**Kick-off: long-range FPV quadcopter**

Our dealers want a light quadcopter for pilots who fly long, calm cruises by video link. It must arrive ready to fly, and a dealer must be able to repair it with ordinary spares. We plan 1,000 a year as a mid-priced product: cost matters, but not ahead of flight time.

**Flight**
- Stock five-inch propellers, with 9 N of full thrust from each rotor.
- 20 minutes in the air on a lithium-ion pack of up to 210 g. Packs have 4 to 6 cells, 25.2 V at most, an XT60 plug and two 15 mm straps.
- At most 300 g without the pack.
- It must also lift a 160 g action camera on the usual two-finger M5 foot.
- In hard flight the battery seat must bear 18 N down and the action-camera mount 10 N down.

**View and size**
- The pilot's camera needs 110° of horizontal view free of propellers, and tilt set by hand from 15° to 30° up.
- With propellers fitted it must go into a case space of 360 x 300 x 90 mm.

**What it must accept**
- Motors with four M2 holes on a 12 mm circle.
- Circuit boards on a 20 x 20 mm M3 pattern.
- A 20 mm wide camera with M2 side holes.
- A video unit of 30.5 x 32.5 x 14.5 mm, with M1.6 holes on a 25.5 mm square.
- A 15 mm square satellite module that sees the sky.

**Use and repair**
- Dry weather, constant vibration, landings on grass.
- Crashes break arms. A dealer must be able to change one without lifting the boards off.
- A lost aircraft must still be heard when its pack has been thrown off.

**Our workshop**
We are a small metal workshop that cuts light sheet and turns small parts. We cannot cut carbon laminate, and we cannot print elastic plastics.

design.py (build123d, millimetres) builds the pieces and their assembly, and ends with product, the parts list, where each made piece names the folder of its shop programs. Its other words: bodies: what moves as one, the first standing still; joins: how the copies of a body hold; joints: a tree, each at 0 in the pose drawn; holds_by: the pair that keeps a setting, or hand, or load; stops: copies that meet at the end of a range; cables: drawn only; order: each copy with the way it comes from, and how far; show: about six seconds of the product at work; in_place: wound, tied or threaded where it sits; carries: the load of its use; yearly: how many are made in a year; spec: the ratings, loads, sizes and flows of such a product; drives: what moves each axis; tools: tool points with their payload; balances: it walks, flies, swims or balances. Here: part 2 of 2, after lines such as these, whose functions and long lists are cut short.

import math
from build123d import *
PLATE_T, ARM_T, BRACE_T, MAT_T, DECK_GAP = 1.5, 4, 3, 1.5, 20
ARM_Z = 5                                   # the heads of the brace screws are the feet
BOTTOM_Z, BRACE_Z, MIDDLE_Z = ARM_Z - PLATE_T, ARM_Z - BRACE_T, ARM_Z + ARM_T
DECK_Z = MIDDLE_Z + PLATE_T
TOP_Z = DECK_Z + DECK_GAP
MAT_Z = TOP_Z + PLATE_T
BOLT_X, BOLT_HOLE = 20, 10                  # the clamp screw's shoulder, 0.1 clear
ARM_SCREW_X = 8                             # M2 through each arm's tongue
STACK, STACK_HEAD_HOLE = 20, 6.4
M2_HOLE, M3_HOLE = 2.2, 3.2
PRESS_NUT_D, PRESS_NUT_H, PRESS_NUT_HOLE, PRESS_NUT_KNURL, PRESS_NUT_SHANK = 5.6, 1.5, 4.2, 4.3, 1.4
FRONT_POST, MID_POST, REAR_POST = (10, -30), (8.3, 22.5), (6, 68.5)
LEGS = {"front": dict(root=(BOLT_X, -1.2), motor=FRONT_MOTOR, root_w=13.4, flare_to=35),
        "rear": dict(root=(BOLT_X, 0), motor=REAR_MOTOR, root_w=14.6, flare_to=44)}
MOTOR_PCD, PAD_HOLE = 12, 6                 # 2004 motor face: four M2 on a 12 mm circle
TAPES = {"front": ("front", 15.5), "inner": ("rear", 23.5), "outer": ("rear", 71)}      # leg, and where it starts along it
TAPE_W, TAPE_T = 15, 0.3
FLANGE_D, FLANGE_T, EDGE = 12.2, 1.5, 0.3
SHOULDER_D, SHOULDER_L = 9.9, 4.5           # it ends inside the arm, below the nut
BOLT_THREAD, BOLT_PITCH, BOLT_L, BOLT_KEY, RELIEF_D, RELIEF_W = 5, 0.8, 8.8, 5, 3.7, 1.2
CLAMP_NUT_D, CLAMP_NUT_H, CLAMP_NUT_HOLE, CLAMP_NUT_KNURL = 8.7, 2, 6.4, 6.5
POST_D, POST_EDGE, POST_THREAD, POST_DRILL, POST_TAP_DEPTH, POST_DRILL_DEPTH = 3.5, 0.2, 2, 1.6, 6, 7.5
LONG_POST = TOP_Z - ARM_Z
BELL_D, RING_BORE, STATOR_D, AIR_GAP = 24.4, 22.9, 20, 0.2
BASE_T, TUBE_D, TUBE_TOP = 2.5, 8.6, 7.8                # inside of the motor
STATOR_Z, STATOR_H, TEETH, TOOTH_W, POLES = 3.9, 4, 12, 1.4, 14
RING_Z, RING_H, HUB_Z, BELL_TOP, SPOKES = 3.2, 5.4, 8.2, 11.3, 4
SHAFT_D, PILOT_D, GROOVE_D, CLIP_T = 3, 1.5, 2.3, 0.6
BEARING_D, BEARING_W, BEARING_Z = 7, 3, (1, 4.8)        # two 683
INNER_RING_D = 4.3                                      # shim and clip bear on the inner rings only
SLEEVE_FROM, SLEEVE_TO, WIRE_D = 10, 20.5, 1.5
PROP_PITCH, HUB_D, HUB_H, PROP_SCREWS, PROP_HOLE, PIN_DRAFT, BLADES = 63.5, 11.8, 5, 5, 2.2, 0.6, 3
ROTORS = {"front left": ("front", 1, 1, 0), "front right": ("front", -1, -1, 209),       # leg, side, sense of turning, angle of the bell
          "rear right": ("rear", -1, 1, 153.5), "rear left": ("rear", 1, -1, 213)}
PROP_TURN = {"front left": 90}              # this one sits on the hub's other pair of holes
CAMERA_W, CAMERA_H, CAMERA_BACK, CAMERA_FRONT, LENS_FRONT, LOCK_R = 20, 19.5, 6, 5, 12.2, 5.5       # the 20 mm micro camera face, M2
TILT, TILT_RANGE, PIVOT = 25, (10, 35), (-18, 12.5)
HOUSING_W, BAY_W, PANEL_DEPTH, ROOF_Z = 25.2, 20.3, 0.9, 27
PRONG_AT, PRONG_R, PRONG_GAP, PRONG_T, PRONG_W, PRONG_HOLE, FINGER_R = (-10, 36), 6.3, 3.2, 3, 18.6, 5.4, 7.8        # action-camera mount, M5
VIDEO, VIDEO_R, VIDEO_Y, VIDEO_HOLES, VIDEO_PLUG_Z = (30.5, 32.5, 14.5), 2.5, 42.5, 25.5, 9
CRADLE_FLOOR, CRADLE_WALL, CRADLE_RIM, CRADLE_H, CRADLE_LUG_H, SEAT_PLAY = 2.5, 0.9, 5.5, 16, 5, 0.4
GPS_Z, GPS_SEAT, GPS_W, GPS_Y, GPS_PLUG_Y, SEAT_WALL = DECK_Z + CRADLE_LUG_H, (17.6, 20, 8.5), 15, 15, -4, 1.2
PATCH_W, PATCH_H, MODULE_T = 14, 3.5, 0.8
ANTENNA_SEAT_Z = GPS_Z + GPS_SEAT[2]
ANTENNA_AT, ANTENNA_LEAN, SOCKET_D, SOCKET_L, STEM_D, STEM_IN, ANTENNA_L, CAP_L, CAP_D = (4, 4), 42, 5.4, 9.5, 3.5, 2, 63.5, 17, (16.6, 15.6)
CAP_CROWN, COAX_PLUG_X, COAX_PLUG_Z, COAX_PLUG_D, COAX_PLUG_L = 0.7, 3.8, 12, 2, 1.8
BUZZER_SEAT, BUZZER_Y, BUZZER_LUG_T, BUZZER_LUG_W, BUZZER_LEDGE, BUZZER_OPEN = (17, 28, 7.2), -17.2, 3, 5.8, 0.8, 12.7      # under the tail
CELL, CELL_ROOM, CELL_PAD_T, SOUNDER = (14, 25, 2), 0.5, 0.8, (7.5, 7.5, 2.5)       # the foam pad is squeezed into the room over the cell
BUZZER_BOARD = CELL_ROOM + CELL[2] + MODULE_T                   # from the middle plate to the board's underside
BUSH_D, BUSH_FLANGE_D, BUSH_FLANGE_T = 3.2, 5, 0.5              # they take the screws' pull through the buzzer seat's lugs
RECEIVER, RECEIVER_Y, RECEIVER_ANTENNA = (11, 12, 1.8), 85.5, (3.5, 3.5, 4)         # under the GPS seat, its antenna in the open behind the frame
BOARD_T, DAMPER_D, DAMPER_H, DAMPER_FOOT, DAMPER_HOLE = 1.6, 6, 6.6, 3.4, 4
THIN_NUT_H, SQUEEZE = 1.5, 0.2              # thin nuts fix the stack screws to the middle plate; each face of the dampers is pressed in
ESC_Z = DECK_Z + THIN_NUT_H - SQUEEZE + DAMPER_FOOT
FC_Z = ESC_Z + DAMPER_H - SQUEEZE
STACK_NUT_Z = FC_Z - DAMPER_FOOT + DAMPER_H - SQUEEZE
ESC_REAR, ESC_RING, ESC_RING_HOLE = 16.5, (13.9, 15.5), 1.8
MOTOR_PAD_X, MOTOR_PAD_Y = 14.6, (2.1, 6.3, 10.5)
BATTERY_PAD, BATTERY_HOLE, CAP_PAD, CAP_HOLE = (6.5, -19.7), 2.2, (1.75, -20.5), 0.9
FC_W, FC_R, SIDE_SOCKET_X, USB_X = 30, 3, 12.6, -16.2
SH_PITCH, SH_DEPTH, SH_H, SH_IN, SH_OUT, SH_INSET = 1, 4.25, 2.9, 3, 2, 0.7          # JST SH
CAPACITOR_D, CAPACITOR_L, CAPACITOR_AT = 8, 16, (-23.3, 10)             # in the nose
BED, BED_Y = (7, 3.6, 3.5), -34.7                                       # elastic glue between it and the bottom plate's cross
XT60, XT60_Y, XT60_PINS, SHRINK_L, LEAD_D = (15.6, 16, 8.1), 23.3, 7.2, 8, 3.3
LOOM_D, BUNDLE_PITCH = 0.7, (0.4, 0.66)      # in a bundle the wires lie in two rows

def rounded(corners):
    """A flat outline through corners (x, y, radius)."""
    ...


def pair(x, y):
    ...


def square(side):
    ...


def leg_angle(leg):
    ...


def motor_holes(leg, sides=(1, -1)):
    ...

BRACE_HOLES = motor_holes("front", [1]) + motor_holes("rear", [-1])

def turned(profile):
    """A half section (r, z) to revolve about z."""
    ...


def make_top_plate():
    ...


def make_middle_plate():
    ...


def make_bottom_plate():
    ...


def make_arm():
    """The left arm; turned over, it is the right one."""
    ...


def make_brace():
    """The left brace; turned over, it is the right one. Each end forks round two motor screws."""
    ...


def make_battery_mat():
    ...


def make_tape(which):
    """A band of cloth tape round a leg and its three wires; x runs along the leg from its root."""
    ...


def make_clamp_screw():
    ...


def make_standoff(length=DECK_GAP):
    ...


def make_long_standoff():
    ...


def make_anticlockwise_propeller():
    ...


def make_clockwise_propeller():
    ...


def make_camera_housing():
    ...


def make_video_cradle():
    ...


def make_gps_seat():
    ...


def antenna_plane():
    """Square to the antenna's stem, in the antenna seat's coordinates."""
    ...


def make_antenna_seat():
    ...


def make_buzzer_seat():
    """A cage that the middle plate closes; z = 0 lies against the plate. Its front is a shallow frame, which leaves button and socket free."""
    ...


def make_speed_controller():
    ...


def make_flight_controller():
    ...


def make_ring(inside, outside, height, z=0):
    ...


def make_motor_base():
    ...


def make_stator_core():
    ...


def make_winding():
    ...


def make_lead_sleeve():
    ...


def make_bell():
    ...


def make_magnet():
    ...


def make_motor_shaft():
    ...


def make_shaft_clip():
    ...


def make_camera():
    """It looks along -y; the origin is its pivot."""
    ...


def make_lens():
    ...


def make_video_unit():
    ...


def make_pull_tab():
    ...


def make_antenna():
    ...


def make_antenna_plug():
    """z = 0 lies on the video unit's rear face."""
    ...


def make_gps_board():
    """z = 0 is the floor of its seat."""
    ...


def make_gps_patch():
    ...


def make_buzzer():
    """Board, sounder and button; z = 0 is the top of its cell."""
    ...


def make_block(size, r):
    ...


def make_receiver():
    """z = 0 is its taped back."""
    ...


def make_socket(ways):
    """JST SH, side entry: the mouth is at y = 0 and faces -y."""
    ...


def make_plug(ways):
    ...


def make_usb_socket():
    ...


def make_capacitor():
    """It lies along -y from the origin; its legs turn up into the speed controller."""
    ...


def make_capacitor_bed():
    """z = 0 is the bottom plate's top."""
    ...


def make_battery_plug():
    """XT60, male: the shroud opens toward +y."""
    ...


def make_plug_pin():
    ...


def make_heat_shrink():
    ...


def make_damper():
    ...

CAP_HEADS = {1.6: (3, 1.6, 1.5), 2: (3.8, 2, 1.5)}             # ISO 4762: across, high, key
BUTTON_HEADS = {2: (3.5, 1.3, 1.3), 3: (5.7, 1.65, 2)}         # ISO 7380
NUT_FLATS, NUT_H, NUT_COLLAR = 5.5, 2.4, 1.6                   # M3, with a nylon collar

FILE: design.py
def make_screw(d, length, button=False):
    across, high, key = (BUTTON_HEADS if button else CAP_HEADS)[d]
    head = [(across / 2, 0, 0), (across / 2, high, 0.75 * high if button else 0.2), (0, high, 0)]
    with BuildPart() as screw:
        revolve(Plane.XZ * rounded([(0, -length, 0), (0.38 * d, -length, 0), (d / 2, 0.12 * d - length, 0), (d / 2, 0, 0), *head]), Axis.Z)
        with BuildSketch(Plane.XY.offset(high)):
            RegularPolygon(key / 2, 6, major_radius=False)
        extrude(amount=-0.6 * high, mode=Mode.SUBTRACT)
    return screw.part


def make_nut(high, collar=0):
    d, flats = 3, NUT_FLATS
    with BuildPart() as nut:
        with BuildSketch():
            RegularPolygon(flats / 2, 6, major_radius=False)
        extrude(amount=high)
        if collar:
            with Locations((0, 0, high)):
                Cone(flats / 2 - 0.15, flats / 2 - 0.55, collar, align=(Align.CENTER, Align.CENTER, Align.MIN))
        Cylinder(d / 2, 4 * high, mode=Mode.SUBTRACT)
    return nut.part


def make_press_nut(d=2, flange=PRESS_NUT_D, high=PRESS_NUT_H, knurl=PRESS_NUT_KNURL):
    bore, r, shank = d / 2, flange / 2, knurl / 2
    with BuildPart() as nut:
        revolve(turned([(bore, -PRESS_NUT_SHANK), (shank - EDGE, -PRESS_NUT_SHANK), (shank, EDGE - PRESS_NUT_SHANK), (shank, 0), (r, 0), (r, high - EDGE), (r - EDGE, high), (bore, high)]), Axis.Z)
    return nut.part


def make_seat_bush():
    bore, r, flange = M2_HOLE / 2, BUSH_D / 2, BUSH_FLANGE_D / 2
    with BuildPart() as bush:
        revolve(turned([(bore, -BUSH_FLANGE_T), (flange, -BUSH_FLANGE_T), (flange, 0), (r, 0), (r, BUZZER_LUG_T - 0.1), (r - 0.1, BUZZER_LUG_T), (bore, BUZZER_LUG_T)]), Axis.Z)
    return bush.part


# ---- Places ----
def up(x, y, z, turn=0):
    return Location((x, y, z), (0, 0, turn))


def down(x, y, z, turn=0):
    """Turned over about y."""
    return up(x, y, z, turn) * Rot(0, 180, 0)


def leg_place(leg, side, start):
    x, y = LEGS[leg][start]
    return up(side * x, y, 0, 90 + side * (leg_angle(leg) - 90))


def both_sides(points):
    return [p for x, y in points for p in pair(x, y)]


STATORS = [Pos(0, 0, MIDDLE_Z) * leg_place(leg, side, "motor") for leg, side, _, _ in ROTORS.values()]
BELLS = [up(side * LEGS[leg]["motor"][0], LEGS[leg]["motor"][1], MIDDLE_Z, angle) for leg, side, _, angle in ROTORS.values()]
PROPS = {sense: [up(side * LEGS[leg]["motor"][0], LEGS[leg]["motor"][1], MIDDLE_Z + BELL_TOP, angle + PROP_TURN.get(name, 0)) for name, (leg, side, turns, angle) in ROTORS.items() if turns == sense] for sense in (1, -1)}
HOUSING = up(0, FRONT_POST[1], ARM_Z)
CAMERA = HOUSING * Location((0, *PIVOT), (-TILT, 0, 0))
VIDEO_Z = DECK_Z + CRADLE_FLOOR
ANTENNA = up(0, REAR_POST[1], ANTENNA_SEAT_Z) * antenna_plane().location
GPS = up(0, REAR_POST[1] + GPS_Y, GPS_Z + SEAT_WALL)
BUZZER = up(0, REAR_POST[1] + BUZZER_Y, MIDDLE_Z - CELL_ROOM)
PLUG_Z = MAT_Z + MAT_T
PINS = [Location((x, XT60_Y, PLUG_Z + XT60[2] / 2), (-90, 0, 0)) for x in (XT60_PINS / 2, -XT60_PINS / 2)]
SOCKETS = {8: [down(0, ESC_REAR - SH_INSET, ESC_Z, 180), down(0, FC_W / 2 - SH_INSET, FC_Z, 180)],                     # speed controller, flight controller
           6: [up(0, SH_INSET - FC_W / 2, FC_Z + BOARD_T)],                                                # video
           4: [up(0, FC_W / 2 - SH_INSET, FC_Z + BOARD_T, 180), down(-SIDE_SOCKET_X, 0, FC_Z, -90), GPS * down(0.3 - GPS_W / 2, GPS_PLUG_Y, SH_H, -90)],      # receiver, GPS at both ends
           3: [down(SIDE_SOCKET_X, 0, FC_Z, 90), BUZZER * down(0, SEAT_WALL + 0.3 - BUZZER_SEAT[1] / 2, CELL_ROOM - BUZZER_BOARD)]}                  # buzzer at both ends
VIDEO_SOCKET = up(0, VIDEO_Y - VIDEO[1] / 2, VIDEO_Z + VIDEO_PLUG_Z - SH_H / 2)
USB = up(USB_X, 0, FC_Z + BOARD_T, -90)
COAX_PLUGS = [Location((x, VIDEO_Y + VIDEO[1] / 2, VIDEO_Z + z), (-90, 0, 0)) for x, z in pair(COAX_PLUG_X, COAX_PLUG_Z)]

if __name__ == "__main__":
    arm, brace, clamp_screw = make_arm(), make_brace(), make_clamp_screw()
    standoff, long_standoff, damper = make_standoff(), make_long_standoff(), make_damper()
    anticlockwise, clockwise = make_anticlockwise_propeller(), make_clockwise_propeller()
    base, core, winding, lead_sleeve, bell = make_motor_base(), make_stator_core(), make_winding(), make_lead_sleeve(), make_bell()
    flux_ring, magnet, shaft, clip = make_ring(RING_BORE, BELL_D, RING_H, RING_Z), make_magnet(), make_motor_shaft(), make_shaft_clip()
    inner_ring, outer_ring, shim = make_ring(SHAFT_D, INNER_RING_D, BEARING_W), make_ring(4.6, BEARING_D, BEARING_W), make_ring(SHAFT_D, INNER_RING_D, HUB_Z - TUBE_TOP, TUBE_TOP)
    tapes = {which: make_tape(which) for which in TAPES}
    sockets, plugs = {n: make_socket(n) for n in SOCKETS}, {n: make_plug(n) for n in SOCKETS}
    plug_pin, heat_shrink, antenna_plug, seat_bush = make_plug_pin(), make_heat_shrink(), make_antenna_plug(), make_seat_bush()
    stack_nut, thin_nut, arm_nut = make_nut(NUT_H, NUT_COLLAR), make_nut(THIN_NUT_H), make_press_nut()
    clamp_nut = make_press_nut(BOLT_THREAD, CLAMP_NUT_D, CLAMP_NUT_H, CLAMP_NUT_KNURL)
    motor_screw, brace_screw, prop_screw, video_screw = make_screw(2, 6), make_screw(2, 9), make_screw(2, 7), make_screw(1.6, 5)
    camera_screw, plate_screw, long_screw, stack_screw = make_screw(2, 4, True), make_screw(2, 5, True), make_screw(2, 9, True), make_screw(3, 20, True)
    posts = pair(*FRONT_POST) + pair(*MID_POST) + pair(*REAR_POST)
    assembly = Compound(children=[
        up(0, 0, BOTTOM_Z) * make_bottom_plate(),  # Bottom plate-1
        up(0, 0, ARM_Z) * arm,  # Arm-1
        down(0, 0, MIDDLE_Z) * arm,  # Arm-2
        up(0, 0, MIDDLE_Z) * make_middle_plate(),  # Middle plate-1
        up(0, 0, TOP_Z) * make_top_plate(),  # Top plate-1
        up(0, 0, MAT_Z) * make_battery_mat(),  # Battery mat-1
        up(0, 0, BRACE_Z) * brace,  # Brace-1
        down(0, 0, ARM_Z) * brace,  # Brace-2
        *[down(x, y, BOTTOM_Z) * clamp_screw for x, y in pair(BOLT_X, 0)],  # Clamp screw
        *[up(x, y, DECK_Z) * clamp_nut for x, y in pair(BOLT_X, 0)],  # Clamp nut
        *[up(x, y, ARM_Z) * long_standoff for x, y in posts[:2]],  # Long standoff
        *[up(x, y, DECK_Z) * standoff for x, y in posts[2:]],  # Standoff
        *[up(x, y, MAT_Z) * plate_screw for x, y in posts],  # Plate screw
        *[down(x, y, z) * plate_screw for (x, y), z in zip(posts, (BOTTOM_Z, BOTTOM_Z, MIDDLE_Z, MIDDLE_Z))],  # Plate screw
        *[down(x, y, BOTTOM_Z) * long_screw for x, y in pair(ARM_SCREW_X, 0)],  # Long screw
        *[down(x, y, MIDDLE_Z - BUZZER_LUG_T - BUSH_FLANGE_T) * long_screw for x, y in posts[4:]],  # Long screw
        *[up(x, y, MIDDLE_Z - BUZZER_LUG_T) * seat_bush for x, y in posts[4:]],  # Seat bush
        *[up(x, y, DECK_Z) * arm_nut for x, y in pair(ARM_SCREW_X, 0)],  # Arm nut
        *[down(x, y, ARM_Z) * motor_screw for x, y in both_sides(motor_holes("front", [-1]) + motor_holes("rear", [1]))],  # Motor screw
        *[down(x, y, BRACE_Z) * brace_screw for x, y in both_sides(BRACE_HOLES)],  # Brace screw
        *[place * base for place in STATORS],  # Motor base
        *[place * core for place in STATORS],  # Stator core
        *[place * winding for place in STATORS],  # Stator winding
        *[place * lead_sleeve for place in STATORS],  # Lead sleeve
        *[place * Pos(0, 0, z) * outer_ring for place in STATORS for z in BEARING_Z],  # Bearing outer ring
        *[place * Pos(0, 0, z) * inner_ring for place in BELLS for z in BEARING_Z],  # Bearing inner ring
        *[place * shaft for place in BELLS],  # Motor shaft
        *[place * shim for place in BELLS],  # Shaft shim
        *[place * clip for place in BELLS],  # Shaft clip
        *[place * bell for place in BELLS],  # Rotor bell
        *[place * flux_ring for place in BELLS],  # Flux ring
        *[place * Rot(0, 0, k * 360 / POLES) * magnet for place in BELLS for k in range(POLES)],  # Rotor magnet
        *[place * anticlockwise for place in PROPS[1]],  # Anticlockwise propeller
        *[place * clockwise for place in PROPS[-1]],  # Clockwise propeller
        *[place * Pos(x, y, BELL_TOP + HUB_H) * prop_screw for place in BELLS for x, y in pair(PROP_SCREWS / 2, 0)],  # Propeller screw
        *[Pos(0, 0, ARM_Z) * leg_place("front", side, "root") * tapes["front"] for side in (1, -1)],  # Front tape
        *[Pos(0, 0, ARM_Z) * leg_place("rear", side, "root") * tapes["inner"] for side in (1, -1)],  # Inner tape
        *[Pos(0, 0, ARM_Z) * leg_place("rear", side, "root") * tapes["outer"] for side in (1, -1)],  # Outer tape
        *[down(x, y, MIDDLE_Z) * stack_screw for x, y in square(STACK)],  # Stack screw
        *[up(x, y, DECK_Z) * thin_nut for x, y in square(STACK)],  # Thin nut
        *[up(x, y, z - DAMPER_FOOT) * damper for z in (ESC_Z, FC_Z) for x, y in square(STACK)],  # Damper
        *[up(x, y, STACK_NUT_Z) * stack_nut for x, y in square(STACK)],  # Stack nut
        up(0, 0, ESC_Z) * make_speed_controller(),  # Speed controller-1
        up(0, 0, FC_Z) * make_flight_controller(),  # Flight controller-1
        up(0, *CAPACITOR_AT) * make_capacitor(),  # Capacitor-1
        up(0, BED_Y, ARM_Z) * make_capacitor_bed(),  # Capacitor bed-1
        USB * make_usb_socket(),  # USB socket-1
        *[place * sockets[8] for place in SOCKETS[8]],  # Eight-way socket
        *[place * sockets[6] for place in SOCKETS[6]],  # Six-way socket
        *[place * sockets[4] for place in SOCKETS[4]],  # Four-way socket
        *[place * sockets[3] for place in SOCKETS[3]],  # Three-way socket
        *[place * plugs[8] for place in SOCKETS[8]],  # Eight-way plug
        *[place * plugs[6] for place in SOCKETS[6] + [VIDEO_SOCKET]],  # Six-way plug
        *[place * plugs[4] for place in SOCKETS[4]],  # Four-way plug
        *[place * plugs[3] for place in SOCKETS[3]],  # Three-way plug
        down(0, RECEIVER_Y, GPS_Z) * make_receiver(),  # Receiver-1
        up(0, XT60_Y, PLUG_Z) * make_battery_plug(),  # Battery plug-1
        *[place * plug_pin for place in PINS],  # Plug pin
        PINS[0] * heat_shrink,  # Red sleeve-1
        PINS[1] * heat_shrink,  # Black sleeve-1
        HOUSING * make_camera_housing(),  # Camera housing-1
        CAMERA * make_camera(),  # Camera-1
        CAMERA * make_lens(),  # Lens-1
        *[CAMERA * Location((side * (HOUSING_W / 2 - PANEL_DEPTH), 0, z), (0, side * 90, 0)) * camera_screw for side in (1, -1) for z in (0, -LOCK_R)],  # Camera screw
        up(0, VIDEO_Y, DECK_Z) * make_video_cradle(),  # Video cradle-1
        up(0, VIDEO_Y, VIDEO_Z) * make_video_unit(),  # Video unit-1
        up(-VIDEO[0] / 2, VIDEO_Y - 7.5, VIDEO_Z + VIDEO[2]) * make_pull_tab(),  # Pull tab-1
        *[down(x, VIDEO_Y + y, DECK_Z) * video_screw for x, y in square(VIDEO_HOLES)],  # Video screw
        up(0, REAR_POST[1], GPS_Z) * make_gps_seat(),  # GPS seat-1
        GPS * make_gps_board(),  # GPS board-1
        GPS * Pos(0, 0, SH_H + MODULE_T) * make_gps_patch(),  # GPS patch-1
        up(0, REAR_POST[1], ANTENNA_SEAT_Z) * make_antenna_seat(),  # Antenna seat-1
        ANTENNA * make_antenna(),  # Video antenna-1
        *[place * antenna_plug for place in COAX_PLUGS],  # Antenna plug
        up(0, REAR_POST[1], MIDDLE_Z) * make_buzzer_seat(),  # Buzzer seat-1
        BUZZER * make_buzzer(),  # Buzzer-1
        BUZZER * Pos(0, 0, -CELL[2]) * make_block(CELL, 1),  # Buzzer cell-1
        BUZZER * make_block((*CELL[:2], CELL_PAD_T), 1),  # Cell pad-1
    ])


# ---- The product ----
def copies(name, first, last=None):
    """One number: copies 1 to it. Two: from the first to the last."""
    return [f"{name}-{k}" for k in (range(first, last + 1) if last else range(1, first + 1))]


def thread(male, d, pitch, start, end):
    return {"male": male, "d": d, "pitch": pitch, "from": list(start), "to": list(end)}


def made(folder, material, finish, **more):
    return {"folder": folder, "material": material, "finish": finish, **more}


def unit(name, material, finish, grams, **more):
    return {"bought": name, "material": material, "finish": finish, "grams": grams, **more}


def locking_screw(kind, length, d=2, pitch=0.4):
    """Everything on board shakes, so the small screws come with a nylon patch; liquid thread lock would craze the propellers."""
    return unit(f"{kind} screw M{d}x{length} with nylon thread lock patch", "bolt steel 23MnB4", "blackened steel", round(0.005 * d * d * (length + 2.5 * d), 2), threads=[thread(True, d, pitch, (0, 0, 0), (0, 0, -length))])


def post_threads(length):
    return [thread(False, POST_THREAD, 0.4, (0, 0, z), (0, 0, abs(z - POST_TAP_DEPTH))) for z in (0, length)]


def stator_parts(k):
    return [f"{name}-{k}" for name in ("Motor base", "Stator core", "Stator winding", "Lead sleeve")] + copies("Bearing outer ring", 2 * k - 1, 2 * k)


def rotor_parts(k):
    return [f"{name}-{k}" for name in ("Rotor bell", "Flux ring", "Motor shaft", "Shaft shim", "Shaft clip")] + copies("Bearing inner ring", 2 * k - 1, 2 * k) + copies("Rotor magnet", POLES * (k - 1) + 1, POLES * k)


def at(place, x=0, y=0, z=0):
    return [round(v, 2) for v in (place * Pos(x, y, z)).position]


def way(place, x, y, z):
    return [round(b - a, 2) for a, b in zip(at(place), at(place, x, y, z))]


def wire(d, colour, points):
    return {"d": d, "finish": f"{colour} rubber", "through": [["frame", *p] if isinstance(p[0], (list, tuple)) else p for p in points]}


def motor_wire(k, leg, side, phase):
    """From the winding through sleeve and tape to its pad; phase 0 takes the pad nearest the arm bolt."""
    motor, root, ahead = STATORS[k], Pos(0, 0, MIDDLE_Z) * leg_place(leg, side, "root"), 1 if leg == "rear" else -1
    across, lying = side * ahead * (phase - 1) * (WIRE_D + 0.02), WIRE_D / 2 + 0.05
    inward, y, pad_z = way(motor, -1, 0, 0), ahead * MOTOR_PAD_Y[phase], ESC_Z + BOARD_T + WIRE_D / 2
    tape = min(start for which, start in TAPES.values() if which == leg)
    return wire(WIRE_D, "black", [(at(motor, -6.5, across, BASE_T - 0.3), way(motor, -1, 0, -0.6)), (at(motor, -SLEEVE_FROM, across, WIRE_D / 2 + 0.3), inward), (at(motor, -SLEEVE_TO, across, WIRE_D / 2 + 0.3), inward),
                                  (at(motor, -SLEEVE_TO - 5, across, lying), inward), (at(root, tape, across, lying), inward),
                                  ([side * (MOTOR_PAD_X + 2), y, pad_z], [-side, 0, 0.1]), ([side * MOTOR_PAD_X, y, pad_z], [-side, 0, 0])])


def battery_lead(side, colour):
    x, top, z = side * XT60_PINS / 2, ESC_Z + BOARD_T, PLUG_Z + XT60[2] / 2
    return wire(LEAD_D, colour, [([side * BATTERY_PAD[0], BATTERY_PAD[1], top + LEAD_D / 2], [0, -1, 0]), ([side * 4.6, -25, top + 3], [-side * 0.4, -1, 0.6]), ([x, -29.3, 28], [0, 0, 1]), ([x, -20, PLUG_Z + 3], [0, 1, 0.05]),
                                 ([x, XT60_Y - SHRINK_L - 2, z], [0, 1, 0]), ([x, XT60_Y - 4, z], [0, 1, 0])])


def loom(colours, start, middle, end, pitch=BUNDLE_PITCH):
    """Wires from a plug. A middle point is (place, heading, the way in which the wires lie side by side); the end is a plug or a row of pads."""
    def on_plug(plug, k, heading):
        return at(plug, k * SH_PITCH, -SH_OUT, SH_H / 2), way(plug, 0, heading, 0)

    def on_way(place, heading, across, k, row):
        p = Vector(place) + Vector(across) * k * pitch[0] + Vector(heading).cross(Vector(across)).normalized() * row * pitch[1]
        return [round(v, 2) for v in p], list(heading)

    last, sense = end
    return [wire(LOOM_D, colour, [on_plug(start, k, -1), *[on_way(*p, k, n % 2 - 0.5) for p in middle], on_plug(last, sense * k, 1) if isinstance(last, Location) else on_way(*last, k, 0)])
            for n, colour in enumerate(colours) for k in [n - (len(colours) - 1) / 2]]


FRAME = ("aluminium 7075-T6", "#262628 anodised aluminium")
SEAT = ("PA12", "black plastic")
BLACK_ALLOY, RED_ALLOY = "#1e1e20 anodised aluminium", "#c8102e anodised aluminium"
MOTOR = "brushless outrunner motor 2004, 1800 KV, 25.2 V 16 A, T-mount"
CAMERA_UNIT, GPS_UNIT, BUZZER_UNIT, PLUG_UNIT = "digital FPV camera 20 mm", "GPS module 15 x 15, 5 V 0.2 W", "finder buzzer 5 V 0.4 W with protected 80 mAh cell", "XT60 plug, male, 60 A"
WAYS = {8: "Eight", 6: "Six", 4: "Four", 3: "Three"}
PROPELLERS = ["Anticlockwise propeller-1", "Clockwise propeller-1", "Anticlockwise propeller-2", "Clockwise propeller-2"]
SOLDERED = {"Speed controller-1": ["Capacitor-1", "Eight-way socket-1"],
            "Flight controller-1": ["USB socket-1", "Eight-way socket-2", "Six-way socket-1", "Four-way socket-1", "Four-way socket-2", "Three-way socket-1"],
            "GPS board-1": ["Four-way socket-3"], "Buzzer-1": ["Three-way socket-2"]}       # these two are sold with their sockets on
COLLARS = {"Camera housing-1": copies("Long standoff", 2), "Video cradle-1": copies("Standoff", 4), "GPS seat-1": copies("Standoff", 3, 4), "Antenna seat-1": copies("Standoff", 3, 4)}
ABOVE, BELOW = [0, 0, 1], [0, 0, -1]


def put(names, come_from=None, travel=40):
    return {"put": [names] if isinstance(names, str) else names, **({"from": come_from, "travel": travel} if come_from else {})}


def solder_on(ways, k):
    return put(f"{WAYS[ways]}-way socket-{k}", way(SOCKETS[ways][k - 1], 0, 0, 1), 10)


def plug_in(ways, k):
    return put(f"{WAYS[ways]}-way plug-{k}", way((SOCKETS[ways] + [VIDEO_SOCKET])[k - 1], 0, -1, 0), 6)


product = {
    "name": "Rekon 5 long-range FPV quadcopter",
    "yearly": 1000,
    "pieces": {
        "Bottom plate": made("bottom_plate", *FRAME), "Middle plate": made("middle_plate", *FRAME), "Top plate": made("top_plate", *FRAME),
        "Arm": made("arm", *FRAME), "Brace": made("brace", *FRAME),
        "Battery mat": made("battery_mat", "rubber", "#2e2e30 rubber"),
        "Clamp screw": made("clamp_screw", "aluminium 7075-T6", RED_ALLOY, threads=[thread(True, BOLT_THREAD, BOLT_PITCH, (0, 0, -SHOULDER_L - RELIEF_W), (0, 0, -BOLT_L))]),
        "Standoff": made("standoff", "aluminium 6061-T6", BLACK_ALLOY, threads=post_threads(DECK_GAP)),
        "Long standoff": made("long_standoff", "aluminium 6061-T6", BLACK_ALLOY, threads=post_threads(LONG_POST)),
        "Camera housing": made("camera_housing", *SEAT), "Video cradle": made("video_cradle", *SEAT), "GPS seat": made("gps_seat", *SEAT),
        "Antenna seat": made("antenna_seat", *SEAT), "Buzzer seat": made("buzzer_seat", *SEAT),
        "Speed controller": made("speed_controller", "FR4", "black plastic"), "Flight controller": made("flight_controller", "FR4", "black plastic"),
        **{f"{hand} propeller": unit(f"three-blade propeller 5125, 1.5 mm T-mount, {hand.lower()}", "PC", "#5c5c56 clear plastic", 2.4) for hand in ("Anticlockwise", "Clockwise")},
        "Motor base": unit(MOTOR, "aluminium 7075-T6", BLACK_ALLOY, 1.3, threads=[thread(False, 2, 0.4, (*p.position,), (p.position.X, p.position.Y, BASE_T)) for p in PolarLocations(MOTOR_PCD / 2, 4, 45)]),
        "Stator core": unit(MOTOR, "electrical steel M270-35A", "#4f8a3c paint", 4.6), "Stator winding": unit(MOTOR, "copper", "copper", 3.2),
        "Lead sleeve": unit(MOTOR, "rubber", "black rubber", 0.1),
        "Bearing outer ring": unit(MOTOR, "bearing steel 100Cr6", "steel", 0.25), "Bearing inner ring": unit(MOTOR, "bearing steel 100Cr6", "steel", 0.15),
        "Motor shaft": unit(MOTOR, "stainless steel 420", "steel", 0.55), "Shaft shim": unit(MOTOR, "brass C260", "brass", 0.02), "Shaft clip": unit(MOTOR, "spring steel", "blackened steel", 0.04),
        "Rotor bell": unit(MOTOR, "aluminium 7075-T6", "#c8283c anodised aluminium", 1.2, threads=[thread(False, 2, 0.4, (x, y, BELL_TOP), (x, y, HUB_Z)) for x, y in pair(PROP_SCREWS / 2, 0)]),
        "Flux ring": unit(MOTOR, "mild steel S235", "blackened steel", 2.3), "Rotor magnet": unit(MOTOR, "sintered steel", "nickel", 0.15),
        "Camera": unit(CAMERA_UNIT, "aluminium A380", "#2a2a2c paint", 7.8, threads=[thread(False, 2, 0.4, (side * CAMERA_W / 2, 0, z), (side * (CAMERA_W / 2 - 3.2), 0, z)) for side in (1, -1) for z in (0, -LOCK_R)]),
        "Lens": unit(CAMERA_UNIT, "glass", "#14181c plastic", 0.5),
        "Video unit": unit("digital video air unit, 7.4 to 26.4 V 9 W", "aluminium A380", "#3c3c40 paint", 28, threads=[thread(False, 1.6, 0.35, (x, y, 0), (x, y, 3.5)) for x, y in square(VIDEO_HOLES)]),
        "Pull tab": unit("adhesive pull tab of the card slot's cover", "PET", "#e8dc30 plastic", 0.01),
        "Video antenna": unit(f"dual-band video antenna, {ANTENNA_L + STEM_IN} mm", "ABS", "#2c2c2e plastic", 3), "Antenna plug": unit("micro coaxial plug of the antenna's lead", "brass C360", "gold", 0.05),
        "GPS board": unit(GPS_UNIT, "FR4", "#16305a plastic", 1), "GPS patch": unit(GPS_UNIT, "glass", "#ecdcc8 plastic", 3.2),
        "Buzzer": unit(BUZZER_UNIT, "FR4", "black plastic", 2.4), "Buzzer cell": unit(BUZZER_UNIT, "aluminium 1050-H14", "aluminium", 2),
        "Cell pad": unit(f"self-adhesive foam pad, {CELL_PAD_T} thick", "foam", "black rubber", 0.05),
        "Seat bush": unit(f"knurled flanged bush for plastics, M2 x {BUZZER_LUG_T}", "brass C360", "brass", 0.18),
        "Receiver": unit("2.4 GHz control receiver with ceramic tower antenna, 5 V 0.3 W", "FR4", "#16305a plastic", 0.5),
        "Battery plug": unit(PLUG_UNIT, "PA6", "#38383a plastic", 1.4), "Plug pin": unit(PLUG_UNIT, "brass C360", "gold", 1),
        "Red sleeve": unit("heat-shrink sleeve 5 mm, red", "rubber", "#e03038 rubber", 0.1), "Black sleeve": unit("heat-shrink sleeve 5 mm, black", "rubber", "black rubber", 0.1),
        "Capacitor": unit("low-ESR electrolytic capacitor 330 uF 35 V, 8 x 16", "aluminium 1050-H14", "#1c6e50 plastic", 1.3), "Capacitor bed": unit("elastic electronics adhesive", "rubber", "black rubber", 0.07),
        "USB socket": unit("USB-C board socket", "stainless steel 304", "steel", 0.5),
        **{f"{word}-way socket": unit(f"JST SH socket, {n} ways, side entry", "PA6", "#ece8dc plastic", round(0.03 * n, 2)) for n, word in WAYS.items()},
        **{f"{word}-way plug": unit(f"JST SH plug, {n} ways", "PBT-GF30", "white plastic", round(0.02 * n, 2)) for n, word in WAYS.items()},
        "Damper": unit("silicone board grommet M3 x 6.6", "silicone", "#e0202c rubber", 0.13),
        **{f"{word} tape": unit(f"cloth tape, {TAPE_W} wide", "fabric", "#303032 fabric", 0.15) for word in ("Front", "Inner", "Outer")},
        "Plate screw": locking_screw("button head socket", 5), "Long screw": locking_screw("button head socket", 9), "Camera screw": locking_screw("button head socket", 4),
        "Motor screw": locking_screw("socket cap", 6), "Brace screw": locking_screw("socket cap", 9), "Propeller screw": locking_screw("socket cap", 7), "Video screw": locking_screw("socket cap", 5, 1.6, 0.35),
        "Arm nut": unit("press nut M2 with knurled shank", "cold-heading steel C10C", "zinc steel", 0.35, threads=[thread(False, 2, 0.4, (0, 0, -PRESS_NUT_SHANK), (0, 0, PRESS_NUT_H))]),
        "Clamp nut": unit("press nut M5 with knurled shank", "cold-heading steel C10C", "zinc steel", 0.76, threads=[thread(False, BOLT_THREAD, BOLT_PITCH, (0, 0, -PRESS_NUT_SHANK), (0, 0, CLAMP_NUT_H))]),
        "Thin nut": {"bought": "ISO4035 M3", "finish": "blackened steel"}, "Stack nut": {"bought": "ISO10511 M3", "finish": "blackened steel"},
        "Stack screw": {"bought": "ISO7380 M3x20", "finish": "gold"},
    },
    "bodies": {"frame": ["Bottom plate-1"], "camera": ["Camera-1", "Lens-1", *copies("Camera screw", 4)],
               **{f"{name} rotor": rotor_parts(k) + [PROPELLERS[k - 1]] + copies("Propeller screw", 2 * k - 1, 2 * k) for k, name in enumerate(ROTORS, 1)}},
    "joins": [["Battery mat-1", "Top plate-1", "glue"], ["Pull tab-1", "Video unit-1", "glue"],                   # self-adhesive
              ["Cell pad-1", "Buzzer cell-1", "glue"], ["Capacitor-1", "Capacitor bed-1", "glue"], ["Capacitor bed-1", "Bottom plate-1", "glue"],
              ["Receiver-1", "GPS seat-1", "glue"], ["GPS board-1", "GPS seat-1", "glue"], ["Buzzer-1", "Buzzer seat-1", "glue"],       # double-sided tape
              *[[seat, post, "press"] for seat, posts in COLLARS.items() for post in posts],
              *[[f"{part}-{k}", holder, "press"] for part, holder in (("Arm nut", "Middle plate-1"), ("Clamp nut", "Middle plate-1"), ("Seat bush", "Buzzer seat-1"), ("Antenna plug", "Video unit-1")) for k in (1, 2)],
              *[[f"Clamp screw-{k}", f"Clamp nut-{k}", "glue"] for k in (1, 2)],                             # removable thread lock
              ["Red sleeve-1", "Plug pin-1", "press"], ["Black sleeve-1", "Plug pin-2", "press"],                 # shrunk on
              ["Battery plug-1", "Battery mat-1", "rests"],                                                       # until a pack is plugged in
              ["Video antenna-1", "Antenna seat-1", "press"],
              *[[f"{word} tape-{k}", f"Arm-{k}", "glue"] for word in ("Front", "Inner", "Outer") for k in (1, 2)],
              *[[part, board, "solder"] for board, parts in SOLDERED.items() for part in parts],
              *[[f"{WAYS[n]}-way plug-{k}", f"{WAYS[n]}-way socket-{k}", "press"] for n in SOCKETS for k in range(1, len(SOCKETS[n]) + 1)], ["Six-way plug-2", "Video unit-1", "press"]],
    "joints": [*[{"name": f"{name} rotor", "type": "hinge", "on": "frame", "moves": f"{name} rotor", "at": at(place, z=STATOR_Z), "axis": [0, 0, sense]} for (name, (_, _, sense, _)), place in zip(ROTORS.items(), BELLS)],
               {"name": "camera tilt", "type": "hinge", "on": "frame", "moves": "camera", "at": at(CAMERA), "axis": [-1, 0, 0], "range": [end - TILT for end in TILT_RANGE], "holds_by": ["Camera screw-1", "Camera housing-1"]}],
    "stops": [{"joint": "camera tilt", "at": end - TILT, "between": ["Camera screw-2", "Camera housing-1"]} for end in TILT_RANGE],
    # Direct drives: 5.3 mN m per ampere, at 8.5 A and 16 A. At 16 A a rotor pulls 9 N at 27,000 rpm; in fast flight it reaches 30,000.
    # On six cells the flight controller limits the throttle; on every pack it caps the current at 60 A, read from the speed controller's shunt. With a 210 g pack the aircraft hovers on 1.15 N a rotor, at 9,700 rpm.
    "drives": [{"joint": f"{name} rotor", "by": [f"Stator core-{k}", f"Rotor bell-{k}"], "rated": 0.045, "peak": 0.085, "speed": 180000} for k, name in enumerate(ROTORS, 1)],
    "tools": [{"on": "Camera housing-1", "at": at(HOUSING, 0, *PRONG_AT), "payload_kg": 0.16}],
    "carries": [{"on": ["Battery mat-1"], "newtons": 2.1}],     # the pilot's pack; its two 15 mm straps have 3 mm under the top plate, between the stack screws and over the video unit
    "balances": True,

    # Battery rail: 4S to 6S pack, 25.2 V and 60 A at most, by the XT60 and two 14 AWG leads to the speed controller's pads; there a 0.5 milliohm shunt, the capacitor and a 26 V suppressor.
    #   Each motor: three half bridges of the speed controller (40 V, 28 A), three 22 AWG wires, 16 A peak; braked electrically, position by back-EMF.
    #   Flight controller: eight-way loom (battery, ground twice, current signal, four motor signals), 0.9 A on an empty 4S pack. All three step-down converters bear 36 V.
    # 10 V video rail: a step-down converter of the flight controller, 0.9 A drawn, by the six-way loom to the video unit, which feeds the camera by its cable and the antenna by two coaxial leads.
    # 5 V rail: the flight controller's other converter or USB, each through a diode, 0.3 A drawn. GPS and receiver: four-way looms; buzzer: three-way loom, switched on the board.
    # 3.3 V rail: the flight controller's linear regulator, 0.12 A drawn, for processor, inertial sensor and barometer.
    # 10 V gate rail: the speed controller's step-down converter, 0.07 A, for the gate drivers and, by a 3.3 V regulator, their processors and the shunt's amplifier.
    # There is no fuse: a pack's leads feed the bridges directly, as on all such aircraft.
    # Stop: the radio's arming switch, or loss of signal, cuts the motor signals; pulling the XT60 isolates everything. The video unit carries a second control link.
    "cables": [
        battery_lead(1, "#f03818"), battery_lead(-1, "black"),
        *[motor_wire(k, leg, side, phase) for k, (leg, side, _, _) in enumerate(ROTORS.values()) for phase in range(3)],
        # Between the boards: its loop hangs in the middle plate's window, and lets the flight controller lift off its screws.
        *loom(["red", "black", "black", "yellow", "white", "white", "white", "white"], SOCKETS[8][0],
              [(p, heading, (1, 0, 0)) for p, heading in (((0, 20.3, 11.4), (0, 0, -1)), ((0, 22.4, 9.2), (0, 1, 0)), ((0, 24.5, 11.4), (0, 0, 1)), ((0, 24.2, 16.8), (0, -0.2, 1)), ((0, 20.8, 20.1), (0, -1, 0)))],
              (SOCKETS[8][1], 1), (LOOM_D + 0.05, 0)),
        # Video: its slack lies in the nose, and lets the cradle lift off its standoffs.
        *loom(["red", "black", "white", "green", "brown", "yellow"], SOCKETS[6][0],
              [(p, heading, (1, 0, 0)) for p, heading in (((0, -27.5, 23.4), (0, -1, 0)), ((0, -31.5, 26.2), (0, 0, 1)), ((0, -27.5, 29), (0, 1, 0)), ((0, -12, 27.2), (0, 1, -0.1)), ((0, -5.5, 26), (0, 1, 0)),
                                                          ((0, 5.5, 26), (0, 1, 0)), ((0, 12, 27.2), (0, 1, 0.1)), ((0, 18.6, 27), (0, 1, -0.5)), ((0, 21.2, 23.8), (0, 0.4, -1)))], (VIDEO_SOCKET, 1)),
        # Receiver, GPS and buzzer: down through the middle plate's window and along under the tail.
        *loom(["black", "red", "yellow", "white"], SOCKETS[4][0],
              [((2.2, 19.8, 24), (0.7, 1, -0.5), (-0.8, 0.6, 0)), ((4.2, 23, 19), (0, 0.1, -1), (0, 1, 0)), ((3.85, 23.6, 10), (0, 0, -1), (0, 1, 0)), ((5, 27.5, 7), (0.6, 1, -0.1), (0, 0, 1)), ((9.8, 38, 6.8), (0, 1, 0), (0, 0, 1)),
               ((9.8, 68, 6.8), (0, 1, 0), (0, 0, 1)), ((5.5, 74.5, 10.5), (-0.8, 0.5, 0.6), (0.6, 0, 0.8))], (((0, RECEIVER_Y - RECEIVER[1] / 2 + 1, GPS_Z - MODULE_T - LOOM_D / 2), (0, 1, 0.1), (4, 0, 0)), 1)),
        *loom(["black", "red", "yellow", "white"], SOCKETS[4][1],
              [((-17.4, 4.6, 20), (0, 1, 0), (0.7, 0, -0.7)), ((-13.6, 14, 20), (1, 1.2, 0), (0, 0, -1)), ((-6.8, 18.2, 19.4), (1, 0.5, -0.2), (0, 0, -1)), ((-4.2, 21, 15), (0.1, 0.3, -1), (0, -1, 0)), ((-3.9, 22.3, 10), (0, 0.1, -1), (0, -1, 0)),
               ((-5, 27, 6.8), (-0.6, 1, -0.1), (0, 0, -1)), ((-9.8, 38, 6.5), (0, 1, 0), (0, 0, -1)), ((-9.8, 68, 7), (0, 1, 0.2), (0, 0, -1)), ((-13.4, 77.5, 14.4), (-0.2, 0.6, 0.8), (0, 0.8, -0.6))], (SOCKETS[4][2], 1)),
        *loom(["yellow", "red", "black"], SOCKETS[3][0],
              [((17.4, 4.6, 20), (0, 1, 0), (0.7, 0, 0.7)), ((13.6, 14, 20), (-1, 1.2, 0), (0, 0, 1)), ((6.8, 18.2, 19.4), (-1, 0.5, -0.2), (0, 0, 1)), ((4.2, 20.6, 15), (-0.1, 0.2, -1), (0, 1, 0)), ((3.95, 21, 9.5), (0, 0, -1), (0, 1, 0)),
               ((3, 25, 4.8), (-0.3, 1, -0.2), (-0.7, 0, 0.7))], (SOCKETS[3][1], 1)),
        wire(2, "black", [["camera", at(CAMERA, 7.5, CAMERA_BACK, 5), way(CAMERA, 0, 1, 0)], ([5.7, -31, 17.8], [0, 1, 0.2]), ([7.6, -23, 23], [0, 1, 0.7]), ([5.3, -12.5, 26], [0, 1, 0]), ([5.3, 12, 26], [0, 1, 0]),
                          ([4.2, 21, 26], [0, 1, 0]), ([4.2, VIDEO_Y - VIDEO[1] / 2, 26], [0, 1, 0])]),
        *[wire(1.1, "grey", [(at(ANTENNA, side * 0.6, 0, -STEM_IN), way(ANTENNA, 0, 0, -1)), ([side * 1.2, 66.5, 23.6], [side * 0.4, -1, 0]), (at(plug, z=COAX_PLUG_L), way(plug, 0, 0, -1))]) for side, plug in zip((1, -1), COAX_PLUGS)],
    ],
    "order": [
        put("Bottom plate-1"), put("Arm-1", ABOVE), put("Arm-2", ABOVE),
        {"group": "middle", "steps": [put("Middle plate-1"), put(copies("Arm nut", 2) + copies("Clamp nut", 2), ABOVE, 10)]}, put("@middle", ABOVE), put(copies("Stack screw", 4), BELOW), put(copies("Thin nut", 4), ABOVE),
        put(copies("Clamp screw", 2), BELOW), put(copies("Long screw", 2), BELOW),
        *[put(stator_parts(k) + rotor_parts(k), ABOVE) for k in range(1, 5)], put(copies("Motor screw", 8), BELOW), put(copies("Brace", 2), BELOW), put(copies("Brace screw", 8), BELOW),
        put(copies("Long standoff", 2), ABOVE), put(copies("Standoff", 4), ABOVE), put(copies("Plate screw", 7, 10), BELOW),
        {"group": "buzzer", "steps": [put(["Buzzer-1", "Buzzer cell-1"]), solder_on(3, 2), put("Buzzer seat-1", BELOW), put(copies("Seat bush", 2), BELOW, 10), put("Cell pad-1", ABOVE, 10), plug_in(3, 2)]},
        put("@buzzer", BELOW), put(copies("Long screw", 3, 4), BELOW),
        {"group": "speed controller", "steps": [put("Speed controller-1"), solder_on(8, 1), put("Capacitor-1", BELOW), put(copies("Damper", 4), BELOW, 10), plug_in(8, 1)]}, put("@speed controller", ABOVE),
        {"put": ["Capacitor bed-1"], "in_place": "poured"}, {"put": [f"{word} tape-{k}" for word in ("Front", "Inner", "Outer") for k in (1, 2)], "in_place": "wound"},
        {"group": "flight controller", "steps": [put("Flight controller-1"), put("USB socket-1", ABOVE, 10), *[solder_on(ways, k) for ways, k in ((8, 2), (6, 1), (4, 1), (4, 2), (3, 1))], put(copies("Damper", 5, 8), BELOW, 10)]},
        put("@flight controller", ABOVE), put(copies("Stack nut", 4), ABOVE),
        plug_in(8, 2), plug_in(3, 1), plug_in(4, 2), plug_in(4, 1),      # the looms of buzzer, GPS and receiver come up through the window before the cradle covers it
        {"group": "video", "steps": [put("Video cradle-1"), put("Video unit-1", ABOVE), put("Pull tab-1", ABOVE, 10), put(copies("Video screw", 4), BELOW), plug_in(6, 2)]}, put("@video", ABOVE), plug_in(6, 1),
        {"group": "nose", "steps": [put("Camera housing-1"), {"put": ["Camera-1", "Lens-1"], "path": [[0, 5, -3.8], [0, 0, -35]]}, put(copies("Camera screw", 2), [1, 0, 0], 10), put(copies("Camera screw", 3, 4), [-1, 0, 0], 10)]}, put("@nose", ABOVE),
        {"group": "GPS", "steps": [put(["GPS board-1", "GPS patch-1"]), solder_on(4, 3), put("GPS seat-1", BELOW)]}, put("@GPS", ABOVE), plug_in(4, 3), put("Receiver-1", BELOW, 10),
        put("Antenna seat-1", ABOVE), put("Video antenna-1", way(ANTENNA, 0, 0, 1)), put(copies("Antenna plug", 2), [0, 1, 0], 3),
        put("Top plate-1", ABOVE), put(copies("Plate screw", 6), ABOVE), put("Battery mat-1", ABOVE),
        {"group": "battery plug", "steps": [put(["Battery plug-1", *copies("Plug pin", 2)]), put(["Red sleeve-1", "Black sleeve-1"], [0, -1, 0], 12)]}, put("@battery plug", ABOVE),
        put(PROPELLERS, ABOVE), put(copies("Propeller screw", 8), ABOVE),
    ],
    "show": [{"move": {"camera tilt": TILT_RANGE[0] - TILT}, "seconds": 0.7}, {"move": {"camera tilt": TILT_RANGE[1] - TILT}, "seconds": 0.8},
             {"move": {f"{name} rotor": 360 for name in ROTORS}, "seconds": 1.5}, {"move": {f"{name} rotor": 2520 for name in ROTORS}, "seconds": 3, "steady": True}],
    "spec": {"grams": 247, "volts": 25.2, "mates": [["Middle plate-1", "holes 20"], ["Arm-1", "PCD 12"]],
             "loads": [*[{"on": f"Motor base-{k}", "newtons": 9, "way": ABOVE} for k in (1, 3)],          # full thrust, and what pack and action camera weigh under it
                       {"on": "Battery mat-1", "newtons": 18, "way": BELOW}, {"on": "Camera housing-1", "newtons": 10, "way": BELOW, "at": at(HOUSING, 0, *PRONG_AT)}]},
}
